**Product:** a stump grinder for the three-point hitch of a small farm tractor, driven by the power take-off (PTO).

**Who needs it and why**
- Smallholders, orchards and hire firms with a 22 to 45 hp tractor. A self-powered grinder costs them a second engine.
- The driver works from the tractor seat.

**The tractor (given)**
- PTO: 540 rpm, clockwise seen from behind, 1-3/8 inch six-spline stub (ISO 500 type 1), ending 500 to 575 mm ahead of the lower hitch points.
- Hitch: ISO 730 category 1, with 22 mm lower pins, links 683 mm apart, and a 19 mm upper pin 460 mm higher. It should also go on category 2 links (825 mm) with reducing bushes.
- Oil: two double-acting outlets, up to 170 bar, about 25 l/min on the smallest tractors.

**The job**
- Start on stumps up to 300 mm high.
- Grind to 250 mm below uncut ground.
- Clear a width of 700 mm, measured at the cutter's axle, without moving the tractor.

**Loads and duty**
- Take the full 45 hp continuously.
- Survive hitting buried stones.
- Holding an oil lever fully over must not overload the machine.
- Bear 3 g when carried over rough ground.
- Work outdoors in soil, wet chips and grit.

**Service**
- Change any single cutting tooth in the field with hand tools.

**Safety**
- Throw chips away from the tractor and contain them.
- Driveline guarding to ISO 4254-1: machine guard and shaft guard overlap by at least 50 mm with the shaft straight.

**Limits**
- Mass: at most 350 kg, for the smallest tractors' lifts.
- Volume: 300 a year.
- Works cost: at most 3,000 euros.

The designer's answer:

**What the tractor gives and the stump asks**

45 hp is 33.5 kW. At 540 rpm (56.5 rad/s) that is 593 N·m at the input, and everything in the drive must carry it. The other load cases are a stone that stops the wheel, the sideways push of the cut, and 3 g on the road.

**Getting 33 kW to the teeth**

A hydraulic motor would free the layout, but 33.5 kW at 170 bar needs 118 l/min and the small tractors give 25. So the drive is mechanical: a telescopic shaft with two universal joints, then a bevel gearbox at the wheel.

Run at 540 rpm, a 660 mm wheel has a tip speed of 18.7 m/s and full power means 1.8 kN at the rim. Gears of 21 and 14 teeth raise it to 810 rpm and 28 m/s, and the force falls to 1.2 kN. The wheel's lowest point moves away from the tractor, so chips fly backward.

A friction clutch in the driveline slips at 900 N·m, half as much again as full load. The input shaft's thinnest neck is 28.6 mm; there 593 N·m gives 16T/πd³ = 129 MPa in shear, and the slipping clutch 196 MPa. Tempered 42CrMo4 yields in shear at about 375 MPa, above even the clutch's value with a notch factor of 1.5 (294 MPa).

**Covering the stump without moving the tractor**

The wheel must move sideways and up and down. A carriage on cross rails needs more than 700 mm of slideway in grit, and two beams to hold it. An arm on round, greased pivots needs neither. It is 1,045 mm long and swings through 47°, which moves the axle 833 mm across.

One ball joint would allow both motions, but would also let the arm roll under the side load. Instead a 40 mm thick steel ring has two upright shoulder bolts to the frame and two level ones to the arm's fork. The bolts are 30 mm across and run in hard bushes.

The swing cylinder, 50.8 × 610 mm, reaches from the far leg of the frame to the deck behind the wheel, so its lever about the pivot is up to 788 mm. The depth cylinder, 63.5 × 254 mm, hangs from high on the frame and lifts by retracting. Both bases sit on rocking anchors, because each cylinder has to follow both motions.

**A frame the driveline can pass through**

The frame is one 88.9 × 5.5 mm tube, bent once into an arch on a scalloped foot. A welded rectangle would need two more corner joints. The legs stand 788 mm apart and leave 699 mm clear for the driveline.

The lower hitch pins fit their lugs either way round: pointing inward they hold category 1 links 682 mm apart, and pointing outward their collars span 824 mm for category 2. The mass limit favours hollow sections: the arch weighs 24 kg and the arm's 100 × 80 × 6 mm tube 9 kg. With about 200 kg on the arm, 3 g puts 5.9 kN some 0.415 m beyond the depth cylinder's lug, and the tube sees 46 MPa (section modulus 53 cm³).

**A wheel built in layers**

Teeth need close pockets. Milling 33 of them into one thick plate is slow, and the cost aim rules it out. Three laser-cut layers of 6, 15 and 6 mm, welded together, give the same pockets without milling. A side tooth's pocket passes through one skin and the middle, and the other skin is its floor. The pocket takes the cutting force; one M10 bolt only holds the tooth in, so a tooth changes with a spanner.

Twenty-four teeth stand on the face that leads into the cut, in three spirals whose 32 mm edges overlap at 20 mm steps. Six stand in the rim, 2.5 mm proud of each side. Three on the back protect the wheel on its return.

**A gearbox that also carries the wheel**

The output shaft runs in two opposed 30210 taper roller bearings, about 89 mm between centres, so the wheel needs no bearings of its own. The inner one sits on the pinion's sleeve, close behind the teeth. A lip on the wheel's hub runs over the case and keeps soil off the seal.

**Limiting the feed**

At 170 bar the swing cylinder would force the wheel into the wood. A relief valve holds the feed to 10.3 bar: 2,027 mm² × 1.03 MPa = 2.1 kN, which is at most 1.6 kN at the wheel (788/1,045). The return pulls on a smaller area, so a second relief in the same block holds it to 15 bar (2.1 kN / 1,384 mm²). Without that it could put up to 18 kN on the wheel at 170 bar. A 1 mm orifice slows the unloaded sweep to about 30 s either way.

That 1.6 kN can act at the wheel's lowest point, 330 mm under the axle, and twists the arm with about 530 N·m. Part of it passes through the front end of the hood into the arm's tube. The hood is therefore 10 mm plate, and the tube's end is cut to its curve so that the weld has no gap.

**Keeping chips and hands apart**

Hood and bolted side guard cover the upper half of the wheel, and a 10 mm rubber flap hangs behind. A sheet shield closes round the clutch and rear joint; its lid lifts for greasing.

**Making 300 a year**

This volume doesn't pay for press tools. Plates are laser-cut and, where needed, bent on a press brake; the hood is rolled and the pivot ring plasma-cut and milled. Only the gear case and its cover are cast, in sand, so they have draft, and the oil room's main walls are 10 to 12 mm thick. Shafts are turned, hobbed, induction hardened and ground, with necks where the hob runs out. Gears are case-hardened 16MnCr5. Bearing seats in weldments are bored after welding, or before it and then held on a mandrel.

Cylinders, driveline, teeth, bearings, seals, valve, hoses and standard fasteners are bought.

**Order of assembly**

1. Weld and paint frame, arm, anchors, shield, stand and wheel; press in the bushes.
2. Build the gearbox, setting bearings and mesh with shims.
3. Bolt the ring to the frame and the arm to the ring, with shims for play.
4. Fit the gearbox, then the toothed wheel with its castle nut.
5. Fit side guard, flap, stand, shield, driveline and lid.
6. Fit anchors, cylinders and valve.

**Check against the brief**

- Stump height 300 mm: met; the wheel's lowest point rises at least 350 mm above the foot's lower edges at every swing.
- Depth 250 mm in uncut ground: **missed**. The deck's lip lands at 207 mm and the gearbox flange at 212 mm (330 − 118). Once the ground beside and behind is open, the stroke reaches 259 mm with the arm straight back and about 247 mm at the right end of the sweep. Full depth in uncut ground needs a wheel of about 750 mm, with over a quarter more disc. Wheel, hood and arm must grow to suit, within the 350 kg; the wheel still rises 305 mm (350 − 45).
- Width 700 mm: met, 833 mm.
- 45 hp continuously: met for shaft strength, **missed** by the gears. Their life against pitting at full load is limited and still to be tested. Continuous duty needs larger gears, still to be sized, behind the same flange. Bearing life and oil temperature at full load are still to be worked out.
- Stones: not shown. The clutch holds the tractor's push to 1.8 kN at the rim (900 × 14/21 / 0.33), but not the wheel's own momentum. The blow on teeth, hub and arm must be calculated, then tested.
- Lever held over: on the swing cylinder limited to 1.6 kN both ways, but not shown for the wheel's hub welds (below); **missed** on the depth cylinder, which has no relief valve. Its full 43 kN on a caught wheel is estimated to bring the arch past yield, so a caught wheel must be freed before it is lifted. It needs one relief valve per side, at pressures still to be worked out that hold the arm but spare the arch.
- 3 g: met. A right hitch lug of 12 mm is estimated to begin yielding at 2.6 to 3 g, so both lugs are 20 mm thick, and the pins' collars are only 8 mm to keep the links' spacing. That gives 4.3 g (2.6 × 20/12) today, and 3.3 g if the larger wheel and gears bring the arm from 200 to 250 kg and the axle from 1,315 to 1,360 mm behind the hitch pins.
- Tooth change: met, one M10 bolt each.
- Hitch: met in both categories (682 and 824 mm, within ISO 730's ±1.5 mm). PTO: met, the shaft's tubes overlap by at least 350 mm.
- Oil: outlets and flow met, pressure only just. The cylinders are rated for 240 bar, but on lowering, the depth cylinder's orifice can bring its rod side to about 235 (170 × 3,167/2,524 + 21 for the arm's weight), and more with a heavier arm. Its base side's relief valve must prevent that. Each machine comes with four two-wire hoses to the tractor, about 2 m long, with quick couplings; they aren't drawn.
- Guard overlap 50 mm: met, 67 mm with the shaft straight. Chip containment: to be tested.
- Soil, wet chips and grit: the arm's pivots are greased and the gearbox sealed. **Missed** by the cylinders' PTFE-lined ball joints, which are open; they need sealed bearings of the same size. The cylinders' base pins have no grease nipples and must be drawn out for greasing.
- Mass 350 kg: met as modelled, about 305 kg, and with the hoses, which add about 5. The larger wheel adds about 20 kg and its hood and wall 10, which leaves about 10 kg for gears, hub and the depth cylinder's valves; whether that is enough is still to be shown.
- Cost: not costed; parts and works hours must be added up against the 3,000 euros before release. Laser-cut layers, one bend for the frame and bought units serve it.

One more weak spot: the wheel's welds at the hub work near their estimated fatigue limit at full feed. A cracked weld could free the wheel: hub and welds must be enlarged, by a fatigue sum still to do.

Unhitched, the machine would tip back onto its wheel, so it carries a stand, a 50 mm square tube with a foot. For work it is drawn up in its socket and held by one M12 bolt, whose nut reaches through a 28 mm hole in the socket and pulls the stand against the opposite wall, so that it can't rattle. For parking it is let down and bolted through its upper hole, and the arm is lowered onto it. It then reaches 450 mm below the deck and, with the arm straight back, keeps the wheel about 75 mm off level ground.

The model that follows doesn't yet have the depth cylinder's valves, the stronger hub, the sealed ball joints, or the larger wheel and gears. Valves and hub hold up even a trial machine, the rest the series.

design.py (build123d, millimetres) builds the pieces and their assembly, and ends with product, the parts list, where each made piece names the folder of its shop programs. Its other words: bodies: what moves as one, the first standing still; joins: how the copies of a body hold; joints: a tree, each at 0 in the pose drawn; stops: copies that meet at the end of a range; loops: pins that close a linkage; couples: gears, screws, belts and cables; cables: drawn only; order: each copy with the way it comes from, and how far; show: about six seconds of the product at work; stands: false if it is held, hung or bolted down; mounted: what a wall, door or bench holds; part_of: the larger machine; digs: goes into the ground; yearly: how many are made in a year; spec: the ratings, loads, sizes and flows of such a product. Part 1 of 3:

FILE: design.py
"""Stump grinder for a tractor's three-point hitch, driven by its power take-off. +x points to the tractor."""
from math import acos, asin, atan2, cos, degrees, hypot, pi, radians, sin, sqrt, tan

from build123d import *


FOOT_Z, FOOT_L, FOOT_T, FOOT_BEND = 192, 1106, 6, 8
FOOT_TOP, FOOT_FLANGE, FOOT_SLOPE = 100, 68, 45
SCALLOPS, SCALLOP_R, SCALLOP_PITCH = 10, 38, 102
ARCH_D, LEG_Y, LEG_H = 88.9, 394, 455
ARCH_WALL = 5.5
TOP_T, TOP_GAP, TOP_H, TOP_REAR, TOP_FRONT = 8, 52, 160, -16, 155
TOP_HOLE_X, TOP_HOLE_PITCH = 128, 51
TOP_HOLES = (25.9, 19.5, 25.9)  # ISO 730 top link pins, categories 2, 1 and 2
HITCH_X, HITCH_Z, HITCH_T, HITCH_H, HITCH_NOSE = 137, FOOT_Z + 404, 20, 144, 38
MAST_H = 460
# The ISO 730 category 1 lower pins fit their lugs either way round. Pointing inward, they hold category 1 links (35 wide) 682 apart.
# Pointing outward, their collars span 824, for category 2 links on the tractor's reducing bushes; the linch hole begins at that category's 49.
HITCH_PIN_D, HITCH_PIN_L, LINCH_D, LINCH_AT = 21.9, 76, 12, 55
COLLAR_D, COLLAR_L, HITCH_THREAD, HITCH_SHANK = 36, 8, 24, 52

# ---- Pivot
PIVOT_X, AXIS_Z = -133, FOOT_Z + 170
LUG_T, LUG_W, LUG_NOSE, END_PLAY = 15, 122, 34, 0.5
RING_W, RING_H, RING_T, RING_BAR, RING_DROP = 178, 254, 40, 38, 43  # the lift axis lies RING_DROP under the ring's middle
PAD_H, PAD_L, RIB_L, RIB_AT, RING_HOLE = 3, 44, 20, 57, 20.25
RING_Z = AXIS_Z + RING_DROP
PIVOT_D, PIVOT_FIT, PIVOT_SINK = 30, 0.05, 10  # each bolt's shoulder sits in a counterbore of the ring
BUSH_D, PIVOT_PLAY, HEAD_PLAY = 38, 0.2, 1.5
PIVOT_SHIM = (PIVOT_D + 0.1, 42, 2)  # built up at assembly, to take up what bending and welding leave
PIVOT_GAP = PIVOT_SHIM[2] + PIVOT_PLAY
PIVOT_AF, PIVOT_HEAD, PIVOT_THREAD, PIVOT_SHANK = 41, 10, 20, 64
SHOULDER = PIVOT_GAP + LUG_T + HEAD_PLAY
GREASE_D, GREASE_CROSS, NIPPLE_THREAD = 5, 3, 6  # grease ways

# ---- Cylinder anchors
ANCHOR_X, ANCHOR_REACH, ANCHOR_T, ANCHOR_SIDE, ANCHOR_NOSE = -76, 70, 25, 56, 30
SLEEVE_D, SLEEVE_L, SLEEVE_BORE, SLEEVE_BUSH_L = 38, 76, 25, 16
BOSS_L, ANCHOR_BOLT, ANCHOR_BOLT_L = 26, 20, 160
ANCHOR_W = SLEEVE_L + 2 * (BOSS_L + END_PLAY)
PIN_D, PIN_PLAY = 25, 0.1
DEPTH_Y, DEPTH_Z, DEPTH_LUG_T, DEPTH_SLANT = -380, FOOT_Z + 647, 20, 27  # the arch leans by DEPTH_SLANT at this lug

# ---- Arm and hood
REACH, ARM_W, ARM_H = 1045, 80, 100
ARM_WALL = 6
FORK_BACK, FORK_NOSE = 102, 35
FORK_BEND = 24
FORK_HALF = RING_W / 2 + PIVOT_GAP + LUG_T
HOOD_R, HOOD_W, SKIRT = 370, 146, 56
HOOD_T = 10  # the hood's front end takes the wheel's side load into the arm's tube
ARM_L = REACH - FORK_BACK - HOOD_R
ARM_COPE = 4  # the tube is sawn so much longer, and its end is coped to the hood
WALL_T, LOOP_W, LOOP_TOP, LOOP_BAR = 15, 120, 452, 20
WALL_KEEL, WALL_TAIL, TAIL_H = 118, 120, 80  # the keel ends with the gearbox's flange
WHEEL_X, WALL_Y = PIVOT_X - REACH, -LEG_Y + ARM_W / 2 + WALL_T
RIM_T, RIM_W, RIM_HOLE, STUD_R, STUDS, STUD_L = 6, 37, 12.3, 346, 6, 30
GUARD_T, GUARD_LIP, GUARD_BEND, GUARD_HOLE = 3, 48, 3, 14.5
DECK_T, DECK_BEND, DECK_FRONT, DECK_REAR = 8, 10, -153, -486  # from the wheel's axis
DECK_LEFT, DECK_RIGHT = 372, -215
DECK_W, DECK_MID = DECK_LEFT - DECK_RIGHT, (DECK_LEFT + DECK_RIGHT) / 2
LIP_L, LIP_ANGLE, LIP_BOLT_AT = 78, 75, 52
LIP_BOLTS, M12_HOLE = (-266, -114, 38, 114, 266), 13.5
BAR_T, BAR_H, BAR_L = 10, 40, 270
SOCKET, SOCKET_WALL, SOCKET_H, SOCKET_AT, SOCKET_HOLE, SOCKET_HOLE_AT = 60, 4, 80, (-224, 114), 13, 32
STAND_W, STAND_WALL, STAND_L, STAND_HOLES, STAND_FOOT, STAND_NUT_HOLE = 50, 3, 530, (46, 482), 100, 28  # bolted through its lower hole for work, its upper one for parking
FLAP_T, FLAP_TOP, FLAP_H, STRAP_T, STRAP_H = 10, 26, 350, 6, 50
FLAP_LEFT, FLAP_RIGHT = (186, 70), (122, 221)  # cut corners: how far in, and how far down they begin
BALL_D, BALL_W, BALL_SEAT_W, BALL_SPHERE = 47, 28, 18, 40.7  # ISO 12240-1 spherical plain bearing GEH 25
SHAFT_FIT, BORE_FIT, SLIDE_FIT = 0.015, 0.03, 0.02  # m5 shafts, N7 bores, g6 pilots
EYE_D, EYE_BORE, EYE_AT = 66, BALL_D - BORE_FIT, (-176, 308)
EYE_Z = AXIS_Z + (BALL_SEAT_W - DECK_T) / 2
ARM_LUG_T, ARM_LUG_AT, ARM_LUG_RISE, ARM_LUG_L = 20, 630, 88, 90

# ---- Tie-rod cylinders: bore, stroke, closed length, length over the caps, cap size
SWING_RAM, DEPTH_RAM = (50.8, 610, 935, 805, 74), (63.5, 254, 520, 355, 86)
# The whole strokes. The wheel goes from 366 over the foot to 259 under it; the deck's lip reaches uncut ground at 207
SWING_RANGE, LIFT_RANGE = (-25.5, 21.5), (-8.3, 26.9)
ROD_D, CAP_T, GLAND_L, CLEVIS_W, CLEVIS_H, BASE_L, CLEVIS_L, THROAT = 28.6, 20, 12, 50, 58, 47, 70, 44
PORT_D, PORT_PITCH, PORT_GRIP, PORT_BOSS, ORIFICE = 17.15, 1.411, 10, 4, 1  # 3/8 NPT; an orifice in each rod port sets the speed
SMALL_PORT, SMALL_GRIP, BUSH_HEAD = (13.72, 1.411), 12, 4  # 1/4 NPT
VALVE, VALVE_AT = (50, 56, 36), (0, 14, 8)  # relief valve, under the swing cylinder's base
PIN_HEAD_D, PIN_HEAD, PIN_L, COTTER_D = 32, 6, 70, 5
COTTER_AT = CLEVIS_H + 3

# ---- Gearbox, from where its axes cross: x along the input, y up, z along the output
CASE, CASE_WALL, DRAFT, CASE_TOP, CASE_FLOOR = 172, 10, 1.5, -84, 86
NECK_D, FLANGE_D, FLANGE_T, FLANGE_Z, FLANGE_LAND, RIB_R, CAST_STOCK, CAST_FILLET = 112, 236, 16, 180, 81, 76, 5, 3
PILOT_D, PILOT_Z, FLANGE_PCD, M20_HOLE = 110, 205, 200, 22
NOSE_X, TAIL_X, TAIL_PAD, INNER_BOSS_X, SHIELD_PCD = 135, -96, 92, 65, 92
COVER_SIZE, COVER_T, COVER_PITCH, M8_HOLE, TAP_DEPTH = CASE - 2, 12, 144, 9, 18
BREATHER, OIL_PLUG = (20.955, 1.814, [(30, 52)]), (13.157, 1.337, [(0, -20), (0, -64)])  # G1/2 filler; G1/4 level and drain: diameter, pitch, places
GASKET_T, GASKET_SQUEEZE = 1.5, 0.3
ROOM_FILLET, COVER_BOSS, COVER_BOSS_R = 5, TAP_DEPTH + 4, 93  # the corners are cored out behind the bosses of the cover's bolts
IN_BEARING, OUT_BEARING, BALL_BEARING = (35, 72, 18.25, 17, 15), (50, 90, 21.75, 20, 17), (35, 72, 17)  # 30207, 30210, 6207
IN_SEAT, OUT_SEAT = IN_BEARING[0] + SHAFT_FIT, OUT_BEARING[0] + SHAFT_FIT
IN_BORE, OUT_BORE = IN_BEARING[1], OUT_BEARING[1] - BORE_FIT  # the input's is H7: its outer rings slide when the shims are set
IN_CLIP, OUT_CLIP = (75, 2.5), (93.5, 3)  # DIN 472: groove diameter and ring thickness
GROOVE_PLAY, SEAL_W, SEAL_SINK, MOUTH = 0.15, 10, 2, 1  # each bore's mouth has a 30 degree lead-in, MOUTH wide
IN_TRACK, OUT_TRACK = 34.9, 65  # under the seals; the input's cone slides over its track
MODULE, CROWN_TEETH, PINION_TEETH, FACE_W, PRESSURE_ANGLE, BACKLASH = 5.7, 21, 14, 22, 25, 0.4
ADDENDUM, FLANK_DEPTH = MODULE, {CROWN_TEETH: 0.9 * MODULE, PINION_TEETH: 0.7 * MODULE}
CONE = MODULE * hypot(CROWN_TEETH, PINION_TEETH) / 2
# The crown gear is pressed on a pilot under its teeth. The pinion has a sleeve that carries the inner bearing and is clamped on a pilot behind it
CROWN_FACE, CROWN_STOP, CROWN_BACK, CROWN_HUB, CROWN_PILOT = 32, 42, 72, 56, 42
PINION_FACE, PINION_BACK, PINION_STEP, PINION_END, PINION_HUB, PINION_PILOT = 44, 76, 88, 112, 60, 40
CROWN_SEAT, PINION_SEAT, OUT_BODY = CROWN_PILOT + SHAFT_FIT, PINION_PILOT - SLIDE_FIT, 49
IN_SHIM, MESH_SHIM, PRELOAD_SHIM = (60.3, 71.7, 0.5), (50.1, 62, 1), (42.1, 52, 1)  # built up at assembly, to set the mesh and the end play
SHIM_R = 1  # the corner that centres the preload shim on its shoulder
IN_CUP_X, REAR_X, INNER_CUP_Z, OUTER_CUP_Z = CROWN_BACK + IN_BEARING[2], -82, PINION_BACK + MESH_SHIM[2] + OUT_BEARING[2], 166
IN_CLIP_X, REAR_CLIP_X = IN_CUP_X + IN_SHIM[2], REAR_X - IN_SHIM[2] - IN_CLIP[1]
CROWN_SPLINE, PINION_SPLINE, WHEEL_SPLINE = (1.25, 31, 40.5), (1.25, 28, 36.8), (1.25, 37, 48)  # involute: module, teeth, outside diameter
PTO_STUB, PTO_HUB = (34.8, 28.9, 8.6, 0.5), (35, 29.6, 8.7)  # ISO 500 type 1, 1-3/8 in, six splines: outside, root, width, corner
LOCK_D, LOCK_R, LOCK_AT = 29.4, 6.8, 38  # its locking groove, from the stub's end
SPLINE_PLAY, TRACK_END_X, STUB_NECK_X, STUB_X, STUB_END_X = 0.1, 137, 143, 150, 220
RUN_OUT, UNDERCUT, UNDERCUT_D, LEAD_IN = 13, 4, 49.4, 4  # necks for the hob and the grinding wheel
STUB_NECK, CROWN_NECK, PINION_NECK, WHEEL_NECK, NECK_R = 28.6, 33.8, 31.6, 42.8, 1.5
NUT_THREAD, PINION_PITCH, WHEEL_PITCH, NUT_AF, NUT_CROWN, PINION_NUT_H, WHEEL_NUT_H = 30, 1.5, 2, 46, 42, 18, 33
PINION_WASHER, WHEEL_WASHER = (30.3, 44, 3), (31, 56, 6)
PINION_COTTER, WHEEL_COTTER, COTTER_TURN = 4, 6.3, 60

# ---- Cutting wheel, along the gearbox's z
DISC_D, SKIN_T, MID_T, DISC_Z = 635, 6, 15, 220  # a middle layer between two skins
# The hub is centred on a pilot. Its flange sets the layers square, and its lip runs over the gearbox's pilot to shield the seal
HUB_D, HUB_L, HUB_Z, HUB_PILOT, HUB_STEP, HUB_FLANGE, HUB_LIP, LIP_BORE = 90, 60, 208, 50, 35, 125, 10, PILOT_D + 3
TOOTH_L, TOOTH_W, TOOTH_SHANK, TOOTH_H, TOOTH_EDGE, TOOTH_TAP = 22, 14.6, 22, 34, 32, 20
POCKET_PLAY, M10_HOLE, TOOTH_BOLT_L = 0.4, 11, 25
RIM_SEAT, BRIDGE, WINDOW_L, WINDOW_W, WELD_STEP = 660 / 2 - TOOTH_H, 8, 36, 40, 4  # the windows take a spanner; they are wider in the skins, for a fillet weld
OUTER_TEETH_R = 303  # their edges reach past the disc's rim, into the path of the rim teeth
RIM_TEETH = [1 + 60 * k for k in range(6)]
FACE_TEETH = [(OUTER_TEETH_R - 20 * i, 111 + 20 * i + 120 * k) for k in range(3) for i in range(8)]  # radius, angle
BACK_TEETH = [(OUTER_TEETH_R, 91 + 120 * k) for k in range(3)]
PLUG_R, PLUG_L, PLUG_W = 110, 50, 36  # plug welds between the layers

# ---- Input shield and driveline
# The shield is shut at the back, floor, sides and top, and overlaps the driveline's bell by 67 (ISO 4254-1: 50)
SHIELD_T, SHIELD_BEND, SHIELD_W, SHIELD_L, SHIELD_LOW, SHIELD_TOP = 2.5, 2.5, 204, 247, -105, 130
LID_SKIRT, LID_PIVOT, LID_DROP, LID_TAIL = 50, 32, 18, 20  # its hinge: from the back, under the top; its length behind the hinge
LID_W = SHIELD_W + 2 * (SHIELD_T + SHIELD_BEND)
CROSS_X, PTO_AT = 330, Vector(553, 0, FOOT_Z + 302)  # the two crosses: on the gearbox's x, and at the tractor
TRUNNION_D, YOKE_W, YOKE_GAP, YOKE_THROAT, YOKE_HUB = 26, 86, 58, 44, 62
TUBE_L = 1010  # with the tractor's stub 500 to 575 ahead of the hitch pins (ISO 730), the tubes overlap by 355 at least and have 75 to spare
CLUTCH_X, CLAMP_X, CLAMP_OFFSET, CLAMP_W = 160, STUB_END_X - LOCK_AT, 20.8, 44

HEXAGON = {8: (13, 5.3, 6.8), 10: (16, 6.4, 8.4), 12: (18, 7.5, 10.8), 20: (30, 12.5, 18), 24: (36, 15, 21.5)}  # flats, head, nut
WASHER = {8: (8.4, 16, 1.6), 10: (10.5, 20, 2), 12: (13, 24, 2.5), 20: (21, 37, 3)}
LOCK_WASHER = {8: (8.1, 14.8, 2), 10: (10.2, 18.1, 2.2), 24: (24.5, 40, 5)}
UP, DOWN = (Align.CENTER, Align.CENTER, Align.MIN), (Align.CENTER, Align.CENTER, Align.MAX)
X, Y, Z = Vector(1, 0, 0), Vector(0, 1, 0), Vector(0, 0, 1)


def polar(r, angle):
    return r * cos(radians(angle)), r * sin(radians(angle))


def turned(profile):
    """A solid of revolution about z, from (radius, z) corners; a third number rounds the corner."""
    with BuildPart() as body:
        with BuildSketch(Plane.XZ) as section:
            Polygon(*[corner[:2] for corner in profile], align=None)
            for r, z, radius in (corner for corner in profile if len(corner) == 3):
                fillet(section.vertices().sort_by_distance((r, z, 0))[0], radius)
        revolve(axis=Axis.Z)
    return body.part


def folded(points, radius, thickness):
    """The section of a bent sheet, from its middle line and inside radius."""
    with BuildSketch() as section:
        with BuildLine():
            FilletPolyline(*points, radius=radius + thickness / 2)
        trace(line_width=thickness)
    return section.sketch


def nosed(nose, length, width):
    """A lug: a round nose about the origin, and straight flanks to a base at x = length."""
    turn = degrees(atan2(width / 2, length) + acos(nose / hypot(length, width / 2)))
    with BuildSketch() as lug:
        with BuildLine():
            Polyline(polar(nose, -turn), (length, -width / 2), (length, width / 2), polar(nose, turn))
            ThreePointArc(polar(nose, turn), (-nose, 0), polar(nose, -turn))
        make_face()
    return lug.sketch


def involute(pitch_r, r, pressure_angle):
    """How far, in radians, a flank at radius r lies behind its pitch point."""
    at_pitch = radians(pressure_angle)
    at_r = acos(pitch_r * cos(at_pitch) / r)
    return tan(at_r) - at_r - tan(at_pitch) + at_pitch


def spline_root(spline):
    return spline[0] * (spline[1] - 2.5)


def spline_bore(spline):
    return round(spline[0] * (spline[1] - 1.6), 1)


def spline_outline(spline, hub=False):
    """The corners of a shaft's spline, or of the hole in its hub; a tooth of the shaft lies on +x."""
    module, teeth, outside = spline
    pitch_r, base_r = module * teeth / 2, module * teeth / 2 * cos(radians(PRESSURE_ANGLE))
    low, high = (spline_bore(spline) / 2, outside / 2 + 0.2) if hub else (spline_root(spline) / 2, outside / 2)
    thick = pi * module / 2 + (0 if hub else -SPLINE_PLAY)
    flank = [(r, degrees(thick / 2 / pitch_r - involute(pitch_r, max(r, base_r), PRESSURE_ANGLE))) for r in (low, (low + high) / 2, high)]
    tooth = [(r, -a) for r, a in flank] + flank[::-1]
    return [polar(r, a + 360 * k / teeth) for k in range(teeth) for r, a in tooth]


def six_splines(outside, root, width, corner=0):
    with BuildSketch() as section:
        with PolarLocations(0, 3):
            Rectangle(2 * outside, width)
        Circle(outside / 2, mode=Mode.INTERSECT)
        Circle(root / 2)
        if corner:
            fillet([v for v in section.vertices() if abs(hypot(v.X, v.Y) - root / 2) < 0.01], corner)
    return section.sketch


# ---------------------------------------------------------------- Hitch frame
def make_foot():
    out, down = polar(FOOT_FLANGE, FOOT_SLOPE)
    with BuildPart() as foot:
        with BuildSketch(Plane.XZ.offset(-FOOT_L / 2)):
            add(folded([(-FOOT_TOP / 2 - out, -down), (-FOOT_TOP / 2, 0), (FOOT_TOP / 2, 0), (FOOT_TOP / 2 + out, -down)], FOOT_BEND, FOOT_T))
        extrude(amount=FOOT_L)
        edges = [Plane((s * (FOOT_TOP / 2 + out), 0, -down), Y * s, (s * down, 0, out)) for s in (-1, 1)]
        with BuildSketch(*edges) as scallops:
            with Locations((0, -SCALLOP_R)):
                Rectangle(FOOT_L, 2 * SCALLOP_R)
            with GridLocations(SCALLOP_PITCH, 0, SCALLOPS, 1):
                Circle(SCALLOP_R)
            fillet([v for v in scallops.vertices() if abs(v.Y) < 0.1 and abs(v.X) < (SCALLOPS - 1) * SCALLOP_PITCH / 2], 10)
        extrude(amount=FOOT_T, both=True, mode=Mode.SUBTRACT)
    return foot.part


def make_arch():
    with BuildPart() as arch:
        with BuildLine(Plane.YZ):
            Line((-LEG_Y, 0), (-LEG_Y, LEG_H))
            ThreePointArc((-LEG_Y, LEG_H), (0, LEG_H + LEG_Y), (LEG_Y, LEG_H))
            Line((LEG_Y, LEG_H), (LEG_Y, 0))
        with BuildSketch(Pos(0, -LEG_Y)):
            Circle(ARCH_D / 2)
            Circle(ARCH_D / 2 - ARCH_WALL, mode=Mode.SUBTRACT)
        sweep()
    return arch.part


def make_top_link_plate():
    notch, tube_z = ARCH_D + 1.6, FOOT_Z + LEG_H + sqrt(LEG_Y**2 - (TOP_GAP + TOP_T) ** 2 / 4)
    with BuildPart() as plate:
        with BuildSketch() as outline:
            with Locations((TOP_REAR, 0)):
                Rectangle(TOP_FRONT - TOP_REAR, TOP_H, align=(Align.MIN, Align.CENTER))
            fillet(outline.vertices(), 12)
            with Locations((ARCH_D / 2 - notch, tube_z - HITCH_Z - MAST_H)):
                SlotOverall(2 * notch, notch, mode=Mode.SUBTRACT)
            for row, d in enumerate(TOP_HOLES):
                with Locations((TOP_HOLE_X, (row - 1) * TOP_HOLE_PITCH)):
                    Circle(d / 2, mode=Mode.SUBTRACT)
        extrude(amount=TOP_T)
    return plate.part


def make_hitch_lug():
    with BuildPart() as lug:
        with BuildSketch():
            add(nosed(HITCH_NOSE, HITCH_X - ARCH_D / 2, HITCH_H), rotation=180)
            Circle(HITCH_THREAD / 2 + 0.25, mode=Mode.SUBTRACT)
        extrude(amount=HITCH_T)
    return lug.part


def make_pivot_lug(seat=BUSH_D):
    with BuildPart() as lug:
        with BuildSketch():
            add(nosed(LUG_NOSE, -PIVOT_X, LUG_W))
            Circle(seat / 2, mode=Mode.SUBTRACT)
            with Locations((-PIVOT_X, 0)):
                Circle(ARCH_D / 2, mode=Mode.SUBTRACT)
        extrude(amount=LUG_T)
    return lug.part


def make_swing_lug():
    with BuildPart() as lug:
        with BuildSketch():
            with Locations((ANCHOR_X + SLEEVE_D / 2, 0)):
                Rectangle(26, SLEEVE_L, align=(Align.MIN, Align.CENTER))
            Circle(ARCH_D / 2, mode=Mode.SUBTRACT)
        extrude(amount=LUG_T)
    return lug.part


# Square to the arch's tube, on its centre line, as seen from the depth lug's underside
DEPTH_NOTCH = Plane(Pos(0, -DEPTH_Y, FOOT_Z + LEG_H - DEPTH_Z + DEPTH_LUG_T / 2) * Rot(-DEPTH_SLANT, 0, 0) * Pos(0, -LEG_Y))
NOTCH_R = ARCH_D / 2 + 0.1


def make_depth_lug(notch=DEPTH_NOTCH, radius=NOTCH_R):
    """It lies level on the slanting part of the arch; its notch slants too, so that both welds have a closed root."""
    with BuildPart() as lug:
        with BuildSketch() as outline:
            with Locations((ANCHOR_X + SLEEVE_D / 2, 0)):
                Rectangle(76, SLEEVE_L, align=(Align.MIN, Align.CENTER))
            fillet(outline.vertices().group_by(Axis.X)[-1], 8)
        extrude(amount=DEPTH_LUG_T)
        with BuildSketch(notch):
            with Locations((-radius, -radius)):
                RectangleRounded(2 * ARCH_D, 2 * ARCH_D, radius, align=Align.MIN)
        extrude(amount=ARCH_D, both=True, mode=Mode.SUBTRACT)
    return lug.part

def make_anchor_sleeve():
    with BuildPart() as sleeve:
        Cylinder(SLEEVE_D / 2, SLEEVE_L, align=UP)
        Hole(SLEEVE_BORE / 2)
        with Locations(Plane.YZ * Pos(0, SLEEVE_L / 2)):
            Cylinder(NIPPLE_THREAD / 2, SLEEVE_D, align=UP, mode=Mode.SUBTRACT)
    return sleeve.part


HITCH_PIN = [(0, -HITCH_SHANK), (HITCH_THREAD / 2 - 2, -HITCH_SHANK), (HITCH_THREAD / 2, 2 - HITCH_SHANK), (HITCH_THREAD / 2, 0),
             (COLLAR_D / 2, 0), (COLLAR_D / 2, COLLAR_L), (HITCH_PIN_D / 2, COLLAR_L), (HITCH_PIN_D / 2, COLLAR_L + HITCH_PIN_L - 10),
             (HITCH_PIN_D / 2 - 3, COLLAR_L + HITCH_PIN_L), (0, COLLAR_L + HITCH_PIN_L)]


def make_hitch_pin():
    with BuildPart() as pin:
        add(turned(HITCH_PIN))
        with Locations(Plane.YZ * Pos(0, COLLAR_L + LINCH_AT)):
            Hole(LINCH_D / 2)
    return pin.part


# ---------------------------------------------------------------- Pivot and anchors
RING_PADS = [Pos(0, s * RING_H / 2) * Rot(-90 * s, 0, 0) for s in (1, -1)] + [Pos(s * RING_W / 2, -RING_DROP) * Rot(0, 90 * s, 0) for s in (1, -1)]

def make_pivot_ring(stock=0):
    with BuildPart() as ring:
        with BuildSketch():
            RectangleRounded(RING_W - 2 * PAD_H, RING_H - 2 * PAD_H, 42)
            Rectangle(PAD_L, RING_H + 2 * stock)
            with Locations((0, -RING_DROP)):
                Rectangle(RING_W + 2 * stock, PAD_L)
            with Locations((0, RIB_AT)):
                Rectangle(RING_W, RIB_L)
            RectangleRounded(RING_W - 2 * RING_BAR, RING_H - 2 * RING_BAR, 18, mode=Mode.SUBTRACT)
        extrude(amount=RING_T / 2, both=True)
        with Locations(*RING_PADS):
            CounterBoreHole(RING_HOLE / 2, PIVOT_D / 2, PIVOT_SINK, RING_BAR + 1)
    return ring.part


PIVOT_END, PIVOT_STEP, PIVOT_R = SHOULDER + PIVOT_SHANK, SHOULDER + PIVOT_SINK, (PIVOT_D - PIVOT_FIT) / 2
PIVOT_BOLT = [(0, -PIVOT_END), (PIVOT_THREAD / 2 - 2, -PIVOT_END), (PIVOT_THREAD / 2, 2 - PIVOT_END), (PIVOT_THREAD / 2, -PIVOT_STEP),
              (PIVOT_R - 0.3, -PIVOT_STEP), (PIVOT_R, 0.5 - PIVOT_STEP), (PIVOT_R, 0), (PIVOT_AF / 2 + 4, 0), (PIVOT_AF / 2 + 4, PIVOT_HEAD - 2.5),
              (PIVOT_AF / 2 - 0.5, PIVOT_HEAD), (0, PIVOT_HEAD)]
GREASE_AT = HEAD_PLAY + LUG_T / 2
GREASE_DEPTH, NIPPLE_DEPTH = PIVOT_HEAD + GREASE_AT + 4, 8


def make_pivot_bolt():
    with BuildPart() as bolt:
        add(turned(PIVOT_BOLT))
        with BuildSketch():
            RegularPolygon(PIVOT_AF / 2, 6, major_radius=False)
        extrude(amount=PIVOT_END, both=True, mode=Mode.INTERSECT)
        with Locations((0, 0, PIVOT_HEAD)):
            CounterBoreHole(GREASE_D / 2, NIPPLE_THREAD / 2, NIPPLE_DEPTH, GREASE_DEPTH)
        with Locations(Plane.YZ * Pos(0, -GREASE_AT)):
            Cylinder(GREASE_CROSS / 2, PIVOT_D, align=UP, mode=Mode.SUBTRACT)
    return bolt.part


def make_anchor_plate():
    """The cylinder's pin is at the origin, the bosses lie on +x; a relief between them clears the sleeve."""
    with BuildPart() as plate:
        with BuildSketch():
            add(nosed(ANCHOR_NOSE, ANCHOR_REACH - ANCHOR_SIDE, ANCHOR_W))
            with Locations((ANCHOR_REACH - ANCHOR_SIDE, 0)):
                Rectangle(ANCHOR_SIDE - SLEEVE_D / 2, ANCHOR_W, align=(Align.MIN, Align.CENTER))
            with Locations((ANCHOR_REACH, 0)):
                RectangleRounded(SLEEVE_D + 8, SLEEVE_L + 2 * END_PLAY, 3, mode=Mode.SUBTRACT)
            Circle(PIN_D / 2, mode=Mode.SUBTRACT)
        extrude(amount=ANCHOR_T / 2, both=True)
    return plate.part


BOSS_BORE = ANCHOR_BOLT + 0.25


def make_anchor_boss():
    with BuildPart() as boss:
        Cylinder(SLEEVE_D / 2, BOSS_L, align=UP)
        Hole(BOSS_BORE / 2)
    return boss.part


CYLINDER_PIN = [(0, -PIN_L), ((PIN_D - PIN_PLAY) / 2 - 2, -PIN_L), ((PIN_D - PIN_PLAY) / 2, 2 - PIN_L), ((PIN_D - PIN_PLAY) / 2, 0),
                (PIN_HEAD_D / 2, 0), (PIN_HEAD_D / 2, PIN_HEAD), (0, PIN_HEAD)]


def make_cylinder_pin():
    with BuildPart() as pin:
        add(turned(CYLINDER_PIN))
        with Locations(Plane.YZ * Pos(0, -COTTER_AT)):
            Hole(COTTER_D / 2)
    return pin.part


# ---------------------------------------------------------------- Arm and hood
def make_fork(seat=BUSH_D):
    back, side = LUG_T / 2 - FORK_BACK, FORK_HALF - LUG_T / 2
    straight = FORK_BACK - LUG_T - FORK_BEND
    with BuildPart() as fork:
        with BuildSketch():
            add(folded([(FORK_NOSE + 1, -side), (back, -side), (back, side), (FORK_NOSE + 1, side)], FORK_BEND, LUG_T))
        extrude(amount=ARM_H / 2, both=True)
        with BuildSketch(Plane.XZ):
            add(nosed(FORK_NOSE, straight, ARM_H), rotation=180)
            with Locations((-straight, 0)):
                Rectangle(FORK_BACK, ARM_H, align=(Align.MAX, Align.CENTER))
            Circle(seat / 2, mode=Mode.SUBTRACT)
        extrude(amount=RING_W, both=True, mode=Mode.INTERSECT)
    return fork.part


def make_box_tube(width, height, wall, length):
    with BuildPart() as tube:
        with BuildSketch():
            RectangleRounded(width, height, 1.5 * wall)
            RectangleRounded(width - 2 * wall, height - 2 * wall, wall / 2, mode=Mode.SUBTRACT)
        extrude(amount=length)
    return tube.part


def make_arm_tube():
    """Its top is toward -y. Its far end follows the hood, so that the 6 mm fillet weld has a closed root all round."""
    with BuildPart() as tube:
        add(make_box_tube(ARM_W, ARM_H, ARM_WALL, ARM_L + ARM_COPE))
        with BuildSketch(Plane((0, 0, ARM_L + HOOD_R), -Z, -X)):
            add(hood_outline(HOOD_R))
        extrude(amount=ARM_W, both=True, mode=Mode.SUBTRACT)
    return tube.part


def make_stand_socket():
    with BuildPart() as socket:
        add(make_box_tube(SOCKET, SOCKET, SOCKET_WALL, SOCKET_H))
        with Locations(Plane.YZ * Pos(0, SOCKET_HOLE_AT)):
            Hole(SOCKET_HOLE / 2)
            Cylinder(STAND_NUT_HOLE / 2, SOCKET, align=UP, mode=Mode.SUBTRACT)  # the nut and its spanner reach the stand
    return socket.part


def make_stand():
    with BuildPart() as stand:
        add(make_box_tube(STAND_W, STAND_W, STAND_WALL, STAND_L))
        with Locations(*[Plane.YZ * Pos(0, z) for z in STAND_HOLES]):
            Hole(SOCKET_HOLE / 2)
    return stand.part


def make_stand_foot():
    """The hole in its middle drains the stand's tube."""
    with BuildPart() as foot:
        with BuildSketch():
            RectangleRounded(STAND_FOOT, STAND_FOOT, 10)
            Circle(SOCKET_HOLE / 2, mode=Mode.SUBTRACT)
        extrude(amount=DECK_T)
    return foot.part


def hood_outline(radius, skirt=SKIRT):
    with BuildSketch() as outline:
        with BuildLine():
            ThreePointArc((radius, 0), (0, radius), (-radius, 0))
            Polyline((-radius, 0), (-radius, -skirt), (radius, -skirt), (radius, 0))
        make_face()
    return outline.sketch


FLANGE_HOLES = [polar(FLANGE_PCD / 2, 45 + 90 * k) for k in range(4)]
STUD_PLACES = [polar(STUD_R, 180 * k / (STUDS - 1)) for k in range(STUDS)]


def make_wall():
    with BuildPart() as wall:
        with BuildSketch():
            add(hood_outline(HOOD_R))
            Polygon((-HOOD_R, -SKIRT), (-FLANGE_PCD / 2, -WALL_KEEL), (FLANGE_PCD / 2, -WALL_KEEL), (HOOD_R, -SKIRT), align=None)
            with Locations((HOOD_R, 0)):
                RectangleRounded(2 * WALL_TAIL, TAIL_H, 15)
            with Locations((0, HOOD_R)):
                RectangleRounded(LOOP_W, 2 * (LOOP_TOP - HOOD_R), 24)
            with Locations((0, LOOP_TOP - LOOP_BAR)):
                RectangleRounded(LOOP_W - 2 * LOOP_BAR, 46, 6, align=(Align.CENTER, Align.MAX), mode=Mode.SUBTRACT)
            Circle(PILOT_D / 2 + 0.25, mode=Mode.SUBTRACT)
            with Locations(*FLANGE_HOLES):
                Circle(M20_HOLE / 2, mode=Mode.SUBTRACT)
        extrude(amount=WALL_T)
    return wall.part


def make_hood():
    with BuildPart() as hood:
        with BuildSketch():
            add(hood_outline(HOOD_R))
            add(hood_outline(HOOD_R - HOOD_T), mode=Mode.SUBTRACT)
        extrude(amount=HOOD_W)
    return hood.part


def make_hood_rim():
    with BuildPart() as rim:
        with BuildSketch():
            add(hood_outline(HOOD_R))
            add(hood_outline(HOOD_R - RIM_W), mode=Mode.SUBTRACT)
            with Locations(*STUD_PLACES):
                Circle(RIM_HOLE / 2, mode=Mode.SUBTRACT)
        extrude(amount=RIM_T)
    return rim.part


def make_side_guard():
    low = GUARD_T / 2 - SKIRT
    with BuildPart() as guard:
        with BuildSketch(Plane.YZ):
            add(folded([(HOOD_R + 1, GUARD_T / 2), (low, GUARD_T / 2), (low, GUARD_LIP)], GUARD_BEND, GUARD_T))
        extrude(amount=HOOD_R, both=True)
        with BuildSketch():
            add(hood_outline(HOOD_R, 2 * SKIRT))
            with Locations(*STUD_PLACES):
                Circle(GUARD_HOLE / 2, mode=Mode.SUBTRACT)
        extrude(amount=GUARD_LIP, mode=Mode.INTERSECT)
    return guard.part


# The outer face of the deck's lip: x runs to the right, y up the slope from the bend
LIP = Plane((DECK_REAR, DECK_MID, 0), -Y, (-sin(radians(LIP_ANGLE)), 0, cos(radians(LIP_ANGLE)))).offset(DECK_T / 2)


def make_deck():
    out, down = polar(LIP_L, LIP_ANGLE)
    hood_side = -WALL_T - HOOD_W
    with BuildPart() as deck:
        with BuildSketch(Plane.XZ.offset(-DECK_LEFT)):
            add(folded([(DECK_FRONT, 0), (DECK_REAR, 0), (DECK_REAR - out, -down)], DECK_BEND, DECK_T))
        extrude(amount=DECK_W)
        with BuildSketch():
            Polygon((0, 0), (-HOOD_R, 0), (-HOOD_R, hood_side), (-HOOD_R + DECK_RIGHT - hood_side, DECK_RIGHT), (0, DECK_RIGHT), align=None)
            with Locations(EYE_AT):
                Circle(EYE_D / 2)
            with Locations(SOCKET_AT):
                RectangleRounded(SOCKET - 2 * SOCKET_WALL, SOCKET - 2 * SOCKET_WALL, SOCKET_WALL / 2)
        extrude(amount=DECK_T, both=True, mode=Mode.SUBTRACT)
        with Locations(*[LIP * Pos(x, -LIP_BOLT_AT) for x in LIP_BOLTS]):
            Hole(M12_HOLE / 2, 2 * DECK_T)
    return deck.part


def make_deck_bar():
    with BuildPart() as bar:
        Box(BAR_T, BAR_H, BAR_L, align=UP)
    return bar.part


def make_deck_eye():
    with BuildPart() as eye:
        Cylinder(EYE_D / 2, BALL_SEAT_W, align=UP)
        Hole(EYE_BORE / 2)
    return eye.part


def make_arm_lug(seat=EYE_BORE):
    with BuildPart() as lug:
        with BuildSketch():
            add(nosed(EYE_D / 2, ARM_LUG_RISE - ARM_H / 2, ARM_LUG_L), rotation=-90)
            with Locations((-EYE_D / 2, 0)):  # an upright heel leaves room for its own weld and the hood's
                Rectangle(ARM_LUG_L, ARM_LUG_L, align=(Align.MAX, Align.CENTER), mode=Mode.SUBTRACT)
            Circle(seat / 2, mode=Mode.SUBTRACT)
        extrude(amount=ARM_LUG_T)
    return lug.part


def make_flap():
    left, right = -DECK_W / 2, DECK_W / 2
    with BuildPart() as flap:
        with BuildSketch():
            Polygon((left, 0), (left, -FLAP_LEFT[1]), (left + FLAP_LEFT[0], -FLAP_H), (right - FLAP_RIGHT[0], -FLAP_H),
                    (right, -FLAP_RIGHT[1]), (right, 0), align=None)
            with Locations(*[(x, FLAP_TOP - LIP_BOLT_AT) for x in LIP_BOLTS]):
                Circle(M12_HOLE / 2, mode=Mode.SUBTRACT)
        extrude(amount=FLAP_T)
    return flap.part


def make_flap_strap():
    with BuildPart() as strap:
        with BuildSketch():
            RectangleRounded(DECK_W, STRAP_H, 3)
            with Locations(*[(x, 0) for x in LIP_BOLTS]):
                Circle(M12_HOLE / 2, mode=Mode.SUBTRACT)
        extrude(amount=STRAP_T)
    return strap.part


SHIELD_HOLES = [polar(SHIELD_PCD / 2, 45 + 90 * k) for k in range(4)]
LID_AXIS = (LID_PIVOT, SHIELD_TOP - LID_DROP)


def make_input_shield():
    """The back and the floor."""
    back, floor = SHIELD_T / 2, SHIELD_LOW + SHIELD_T / 2
    with BuildPart() as shield:
        with BuildSketch(Plane.XZ):
            add(folded([(back, SHIELD_TOP + SHIELD_T), (back, floor), (SHIELD_L, floor)], SHIELD_BEND, SHIELD_T))
        extrude(amount=SHIELD_W / 2 - SHIELD_T, both=True)
        with BuildSketch(Plane.YZ):
            Circle(30)
            with Locations(*SHIELD_HOLES):
                Circle(M8_HOLE / 2)
        extrude(amount=SHIELD_T, mode=Mode.SUBTRACT)
    return shield.part


def make_shield_side():
    """Its rear corner is notched for the lid's tail, which stops there."""
    ear, notch = LID_PIVOT - LID_DROP, LID_AXIS[1] - LID_TAIL - 1
    with BuildPart() as side:
        with BuildSketch() as outline:
            Polygon((0, SHIELD_LOW), (SHIELD_L, SHIELD_LOW), (SHIELD_L, SHIELD_TOP), (ear, SHIELD_TOP), (ear, notch), (0, notch), align=None)
            for corner, radius in (((ear, SHIELD_TOP), LID_DROP + 3), ((0, SHIELD_LOW), SHIELD_BEND + SHIELD_T)):
                fillet(outline.vertices().sort_by_distance(corner)[0], radius)
            with Locations(LID_AXIS):
                Circle(M10_HOLE / 2, mode=Mode.SUBTRACT)
        extrude(amount=SHIELD_T)
    return side.part


def make_shield_lid():
    """Its hinge lies on the y axis."""
    side, top = (LID_W - SHIELD_T) / 2, LID_DROP + SHIELD_T / 2
    with BuildPart() as lid:
        with BuildSketch(Plane.YZ.offset(-LID_TAIL)):
            add(folded([(-side, top - LID_SKIRT), (-side, top), (side, top), (side, top - LID_SKIRT)], SHIELD_BEND, SHIELD_T))
        extrude(amount=LID_TAIL + SHIELD_L - LID_PIVOT)
        with Locations(Plane.XZ):
            Hole(M10_HOLE / 2)
    return lid.part


# ---------------------------------------------------------------- Cutting wheel
def wheel_layer(thickness, pockets, holes=(), middle=False):
    """A side tooth's pocket goes through a skin and the middle, and the other skin is its floor; a rim tooth's is a notch of the middle between both skins."""
    pocket, step = TOOTH_L + POCKET_PLAY, 0 if middle else WELD_STEP
    with BuildPart() as layer:
        with BuildSketch():
            Circle(DISC_D / 2)
            Circle(HUB_D / 2 + 0.15, mode=Mode.SUBTRACT)
            with Locations(*[Rot(0, 0, angle) * Pos(r, 0) for r, angle in pockets]):
                RectangleRounded(TOOTH_W + POCKET_PLAY, pocket, 2, mode=Mode.SUBTRACT)
            for r, angle in holes:
                with Locations(polar(r, angle)):
                    Circle(M10_HOLE / 2, mode=Mode.SUBTRACT)
            with Locations(*[Rot(0, 0, angle) * Pos(RIM_SEAT, 0) for angle in RIM_TEETH]):
                if middle:  # the notch, and the way for its bolt
                    Rectangle(TOOTH_H, pocket, align=(Align.MIN, Align.CENTER), mode=Mode.SUBTRACT)
                    Rectangle(2 * BRIDGE + 2, M10_HOLE, mode=Mode.SUBTRACT)
                with Locations((-BRIDGE, 0)):
                    RectangleRounded(WINDOW_L + step, WINDOW_W + 2 * step, 8 + step, align=(Align.MAX, Align.CENTER), mode=Mode.SUBTRACT)
            if not middle:
                with PolarLocations(PLUG_R, 3, 60):
                    RectangleRounded(PLUG_L, PLUG_W, 8, mode=Mode.SUBTRACT)
        extrude(amount=thickness)
    return layer.part


def make_wheel_back():
    return wheel_layer(SKIN_T, BACK_TEETH, FACE_TEETH)


def make_wheel_middle():
    return wheel_layer(MID_T, FACE_TEETH + BACK_TEETH, middle=True)


def make_wheel_face():
    return wheel_layer(SKIN_T, FACE_TEETH, BACK_TEETH)


# Its seat on the shaft's shoulder is at z = 0: the inside from the lip on, then the outside from the nut's end back
HUB_INSIDE = [(LIP_BORE / 2, -HUB_LIP), (LIP_BORE / 2, 0), (HUB_PILOT / 2 + NECK_R, 0), (HUB_PILOT / 2, NECK_R), (HUB_PILOT / 2, HUB_STEP),
              (spline_bore(WHEEL_SPLINE) / 2, HUB_STEP), (spline_bore(WHEEL_SPLINE) / 2, HUB_L)]
HUB_OUTSIDE = [(HUB_D / 2 - 1, HUB_L), (HUB_D / 2, HUB_L - 1), (HUB_D / 2, DISC_Z - HUB_Z), (HUB_FLANGE / 2, DISC_Z - HUB_Z), (HUB_FLANGE / 2, -HUB_LIP)]


def make_wheel_hub():
    with BuildPart() as hub:
        add(turned(HUB_INSIDE + HUB_OUTSIDE))
        with BuildSketch():
            Polygon(*spline_outline(WHEEL_SPLINE, hub=True), align=None)
        extrude(amount=HUB_L, mode=Mode.SUBTRACT)
    return hub.part


# ---------------------------------------------------------------- Gearbox
COVER_HOLES = [(x * COVER_PITCH / 2, y * COVER_PITCH / 2) for x in (-1, 1) for y in (-1, 1)]
IN_GROOVES = (IN_CLIP_X - GROOVE_PLAY, REAR_CLIP_X)
OUT_GROOVES = (INNER_CUP_Z - GROOVE_PLAY, OUTER_CUP_Z - OUT_CLIP[1])
PARTING = Plane((0, 0, 0), X, -Y)  # its y is the gearbox's z


def drafted(width, ends, height):
    """A block that tapers both ways from the parting."""
    with BuildPart() as block:
        with BuildSketch(PARTING):
            with Locations((0, ends[0])):
                Rectangle(width, ends[1] - ends[0], align=(Align.CENTER, Align.MIN))
        extrude(amount=height / 2, both=True, taper=DRAFT)
    return block.part

def case_body():
    """The outside of the case, with stock on the cover's face and on the rear pad."""
    back, neck_r, rim = FLANGE_Z - FLANGE_T, NECK_D / 2, FLANGE_D / 2
    with BuildPart() as body:
        add(drafted(CASE, (CASE_TOP - CAST_STOCK, CASE_FLOOR), CASE))
        fillet([e for e in body.edges() if abs(e.center().Y) > CASE / 2 - 1 and e.center().Z > CASE_TOP], 8)
        add(drafted(24, (-TAIL_PAD / 2, TAIL_PAD / 2), TAIL_PAD).moved(Pos(TAIL_X + 12 - CAST_STOCK, 0)))
        fillet([e for e in body.edges(Select.LAST) if -CASE / 2 - 0.1 < e.center().X and e.length < TAIL_PAD + 1], CAST_FILLET)
        add(turned([(0, CASE / 2 - 5), (neck_r + 14, CASE / 2 - 5), (neck_r, CASE / 2 + 3, 8), (neck_r, NOSE_X), (0, NOSE_X)]), rotation=(0, 90, 0))
        with BuildSketch(Plane.XY.offset(CASE_FLOOR - 5)) as ribbed:  # the neck, with four ribs
            Circle(neck_r)
            with PolarLocations(0, 4):
                Polygon((0, -7), (RIB_R - 1, -4), (RIB_R, 0), (RIB_R - 1, 4), (0, 7), align=None)
            fillet([v for v in ribbed.vertices() if hypot(v.X, v.Y) < neck_r + 1], 2 * CAST_FILLET)
        extrude(amount=back - CASE_FLOOR + 5)
        add(turned([(0, CASE_FLOOR - 5), (neck_r + 14, CASE_FLOOR - 5), (neck_r, CASE_FLOOR + 3, 8), (neck_r, back - 12, 8), (FLANGE_LAND, back - CAST_STOCK),
                    (FLANGE_LAND, back), (rim, back), (rim, FLANGE_Z), (PILOT_D / 2, FLANGE_Z), (PILOT_D / 2, PILOT_Z), (0, PILOT_Z)]))
    return body.part


def case_hollow():
    """The oil room, which a core forms. At its mouth each corner keeps a boss for a bolt of the cover, which runs out at 45 degrees."""
    inside, start, boss_end = CASE - 2 * CASE_WALL, CASE_TOP - 40, CASE_TOP + COVER_BOSS
    with BuildPart() as hollow:
        add(drafted(inside, (start, CASE_FLOOR - CASE_WALL), inside))
        fillet([e for e in hollow.edges() if abs(e.center().Y) > 1 and e.center().Z > CASE_TOP], ROOM_FILLET)
        add(turned([(COVER_BOSS_R, start), (COVER_BOSS_R + 20, start), (COVER_BOSS_R + 20, boss_end + 20), (COVER_BOSS_R, boss_end, 10)]), mode=Mode.SUBTRACT)
        add(turned([(0, INNER_BOSS_X - 1.2), (TAIL_PAD / 2, INNER_BOSS_X), (TAIL_PAD / 2 + 4, CASE / 2), (0, CASE / 2)]), rotation=(0, -90, 0), mode=Mode.SUBTRACT)
    return hollow.part

def make_gear_case():
    with BuildPart() as case:
        add(case_body())
        split(bisect_by=Plane.XY.offset(CASE_TOP))
        with Locations(Plane.YZ.offset(TAIL_X)):
            Box(CASE, CASE, CAST_STOCK + 1, align=DOWN, mode=Mode.SUBTRACT)
        add(case_hollow(), mode=Mode.SUBTRACT)
        Cylinder(OUT_BORE / 2, PILOT_Z, align=UP, mode=Mode.SUBTRACT)
        with Locations(*[(0, 0, z) for z in OUT_GROOVES]):
            Cylinder(OUT_CLIP[0] / 2, OUT_CLIP[1] + GROOVE_PLAY, align=UP, mode=Mode.SUBTRACT)
        with Locations(Plane.YZ):
            Hole(IN_BORE / 2)
        for mouth, bore in ((Pos(0, 0, PILOT_Z), OUT_BORE), (Plane.YZ.offset(NOSE_X), IN_BORE), (-Plane.YZ.offset(TAIL_X), IN_BORE)):
            with Locations(mouth):
                Cone(bore / 2 - MOUTH, bore / 2 + MOUTH, 2 * MOUTH / tan(radians(30)), align=DOWN, mode=Mode.SUBTRACT)
        with Locations(*[Plane.YZ.offset(x) for x in IN_GROOVES]):
            Cylinder(IN_CLIP[0] / 2, IN_CLIP[1] + GROOVE_PLAY, align=UP, mode=Mode.SUBTRACT)
        with Locations(*[(x, y, FLANGE_Z) for x, y in FLANGE_HOLES]):
            Hole(M20_HOLE / 2, FLANGE_T)
        with Locations(*[Pos(x, y, CASE_TOP) * Rot(180, 0, 0) for x, y in COVER_HOLES], *[Plane.YZ.offset(NOSE_X) * Pos(*at) for at in SHIELD_HOLES]):
            CounterBoreHole(3.4, 4, TAP_DEPTH, TAP_DEPTH + 4)  # M8
    return case.part


def make_case_cover():
    with BuildPart() as cover:
        with BuildSketch():
            RectangleRounded(COVER_SIZE, COVER_SIZE, 8)
        extrude(amount=COVER_T, taper=DRAFT)
        with Locations(*COVER_HOLES):
            Hole(M8_HOLE / 2)
        for thread, _, places in (BREATHER, OIL_PLUG):
            with Locations(*places):
                Hole(thread / 2)
    return cover.part


def make_cover_gasket():
    with BuildSketch() as mouth:
        Rectangle(CASE - 2 * CASE_WALL, CASE - 2 * CASE_WALL)
        Circle(COVER_BOSS_R, mode=Mode.INTERSECT)
    with BuildPart() as gasket:
        with BuildSketch():
            RectangleRounded(COVER_SIZE, COVER_SIZE, 8)
            add(mouth.sketch, mode=Mode.SUBTRACT)
            with Locations(*COVER_HOLES):
                Circle(M8_HOLE / 2, mode=Mode.SUBTRACT)
        extrude(amount=GASKET_T)
    return gasket.part


def on_cone(teeth, height, across=0, scale=1):
    """A point of a bevel gear whose apex is the origin: on its back cone, so high over the pitch circle and so far round it."""
    cone = asin(MODULE * teeth / 2 / CONE)
    r = CONE * sin(cone) + height * cos(cone)
    return Vector(r * cos(across), r * sin(across), CONE * cos(cone) - height * sin(cone)) * scale


def gap_flank(teeth):
    """Points on one involute flank of the tooth gap about +x, from the round root to beyond the tip."""
    cone = asin(MODULE * teeth / 2 / CONE)
    pitch_r = CONE * tan(cone)
    heights = [-FLANK_DEPTH[teeth] + (FLANK_DEPTH[teeth] + ADDENDUM + 0.5) * k / 6 for k in range(7)]
    points = [on_cone(teeth, h, ((pi * MODULE + BACKLASH) / 4 / pitch_r + involute(pitch_r, pitch_r + h, PRESSURE_ANGLE)) / cos(cone)) for h in heights]
    along = on_cone(teeth, 0) / CONE
    return [p * (CONE / p.dot(along)) for p in points]


def gap_section(teeth):
    """A tooth gap at the heel: flank, round root, flank."""
    right = gap_flank(teeth)
    left = [Vector(p.X, -p.Y, p.Z) for p in right]
    with BuildLine() as gap:
        flank = Spline(*right[::-1])
        TangentArc(right[0], left[0], tangent=flank % 1)
        Spline(*left)
    return gap.wire()


def gear_rim(teeth, face, hub):
    """The turned profile from the recess at the toe, over the tips of the teeth, to the hub."""
    toe, root = 1 - FACE_W / CONE, -1.2 * MODULE
    cone = asin(MODULE * teeth / 2 / CONE)
    tip = on_cone(teeth, ADDENDUM, scale=toe)
    rim = [(p.X, p.Z) for p in (tip, on_cone(teeth, ADDENDUM), on_cone(teeth, root - 3))]
    return [(tip.X - (face - tip.Z) / tan(cone), face), *rim, (hub / 2, rim[-1][1], 1.5)]


# Each blank: its rim, its hub as far as the back, and its bore from there to the toe
CROWN_BORE, PINION_BORE = spline_bore(CROWN_SPLINE) / 2, spline_bore(PINION_SPLINE) / 2
CROWN_BLANK = (gear_rim(CROWN_TEETH, CROWN_FACE, CROWN_HUB), [(CROWN_HUB / 2, CROWN_BACK)],
               [(CROWN_BORE, CROWN_BACK), (CROWN_BORE, CROWN_STOP), (CROWN_PILOT / 2, CROWN_STOP), (CROWN_PILOT / 2, CROWN_FACE)])
PINION_BLANK = (gear_rim(PINION_TEETH, PINION_FACE, PINION_HUB),
                [(PINION_HUB / 2, PINION_BACK), (OUT_SEAT / 2, PINION_BACK), (OUT_SEAT / 2, INNER_CUP_Z), (OUT_BODY / 2, INNER_CUP_Z + 2), (OUT_BODY / 2, PINION_END)],
                [(PINION_PILOT / 2, PINION_END), (PINION_PILOT / 2, PINION_STEP + 1), (PINION_BORE, PINION_STEP + 1), (PINION_BORE, PINION_FACE)])


def make_bevel_gear(teeth, blank, spline):
    rim, hub, bore = blank
    edge = gap_section(teeth)
    over = on_cone(teeth, ADDENDUM + 3)
    heel = Face(Wire([*edge.edges(), Line(edge @ 1, over), Line(over, edge @ 0)]))
    gap = loft([scale(heel, by=k, about=(0, 0, 0)) for k in (0.6, 1.05)], ruled=True)
    with BuildPart() as gear:
        add(turned(rim + hub + bore))
        with PolarLocations(0, teeth):
            add(gap, mode=Mode.SUBTRACT)
        with BuildSketch():
            Polygon(*spline_outline(spline, hub=True), align=None)
        extrude(amount=hub[-1][1], mode=Mode.SUBTRACT)
    return gear.part


def make_crown_gear():
    return make_bevel_gear(CROWN_TEETH, CROWN_BLANK, CROWN_SPLINE)


def make_pinion():
    return make_bevel_gear(PINION_TEETH, PINION_BLANK, PINION_SPLINE)


def stepped(*steps):
    """A shaft's profile from its first z and then (diameter, to z) steps; two diameters make a lead-in. Both ends are chamfered; a further (z, radius) rounds a shoulder."""
    z, profile = steps[0], []
    for size, end, *shoulder in steps[1:]:
        for d, at in zip(size if isinstance(size, tuple) else (size, size), (z, end)):
            if (d / 2, at) not in profile:
                profile.append((d / 2, at, shoulder[1]) if at in shoulder[:1] else (d / 2, at))
        z = end
    (r0, z0), (r1, z1) = profile[0], profile[-1]
    return [(0, z0), (r0 - 1.5, z0), (r0, z0 + 1.5), *profile[1:-1], (r1, z1 - 1.5), (r1 - 1.5, z1), (0, z1)]


REAR_SEAT_X = REAR_X + BALL_BEARING[2]
INPUT_SPLINE = (CROWN_SPLINE, CROWN_STOP + RUN_OUT, CROWN_BACK - 1)
INPUT_SHAFT = stepped(REAR_X, (IN_SEAT, REAR_SEAT_X), (CROWN_SEAT, CROWN_STOP - 1.5), ((CROWN_SEAT, CROWN_SPLINE[2]), CROWN_STOP),
                      (CROWN_NECK, CROWN_STOP + RUN_OUT, CROWN_STOP, NECK_R), (CROWN_SPLINE[2], CROWN_BACK - 1), (IN_SEAT, IN_CUP_X), ((IN_SEAT, IN_TRACK), IN_CUP_X + 2),
                      (IN_TRACK, TRACK_END_X), ((IN_TRACK, STUB_NECK), STUB_NECK_X), (STUB_NECK, STUB_X), (PTO_STUB[0], STUB_END_X))
PINION_NUT_Z, WHEEL_NUT_Z = PINION_FACE - PINION_WASHER[2], HUB_Z + HUB_L + WHEEL_WASHER[2]
PINION_SEAT_Z, BODY_Z, COLLAR_Z, WHEEL_NECK_Z = PINION_STEP + RUN_OUT, PINION_END + PRELOAD_SHIM[2], OUTER_CUP_Z + OUT_BEARING[2], HUB_Z + HUB_STEP - RUN_OUT
OUT_START, OUT_END, HUB_SEAT = PINION_NUT_Z - PINION_NUT_H - 0.5, WHEEL_NUT_Z + WHEEL_NUT_H + 5, HUB_PILOT - SLIDE_FIT
PINION_COTTER_Z, WHEEL_COTTER_Z = PINION_NUT_Z - PINION_NUT_H + 4.5, WHEEL_NUT_Z + WHEEL_NUT_H - 3.1
OUTPUT_SPLINES = [(PINION_SPLINE, PINION_FACE + 4, PINION_STEP), (WHEEL_SPLINE, HUB_Z + HUB_STEP, HUB_Z + HUB_L - 2)]
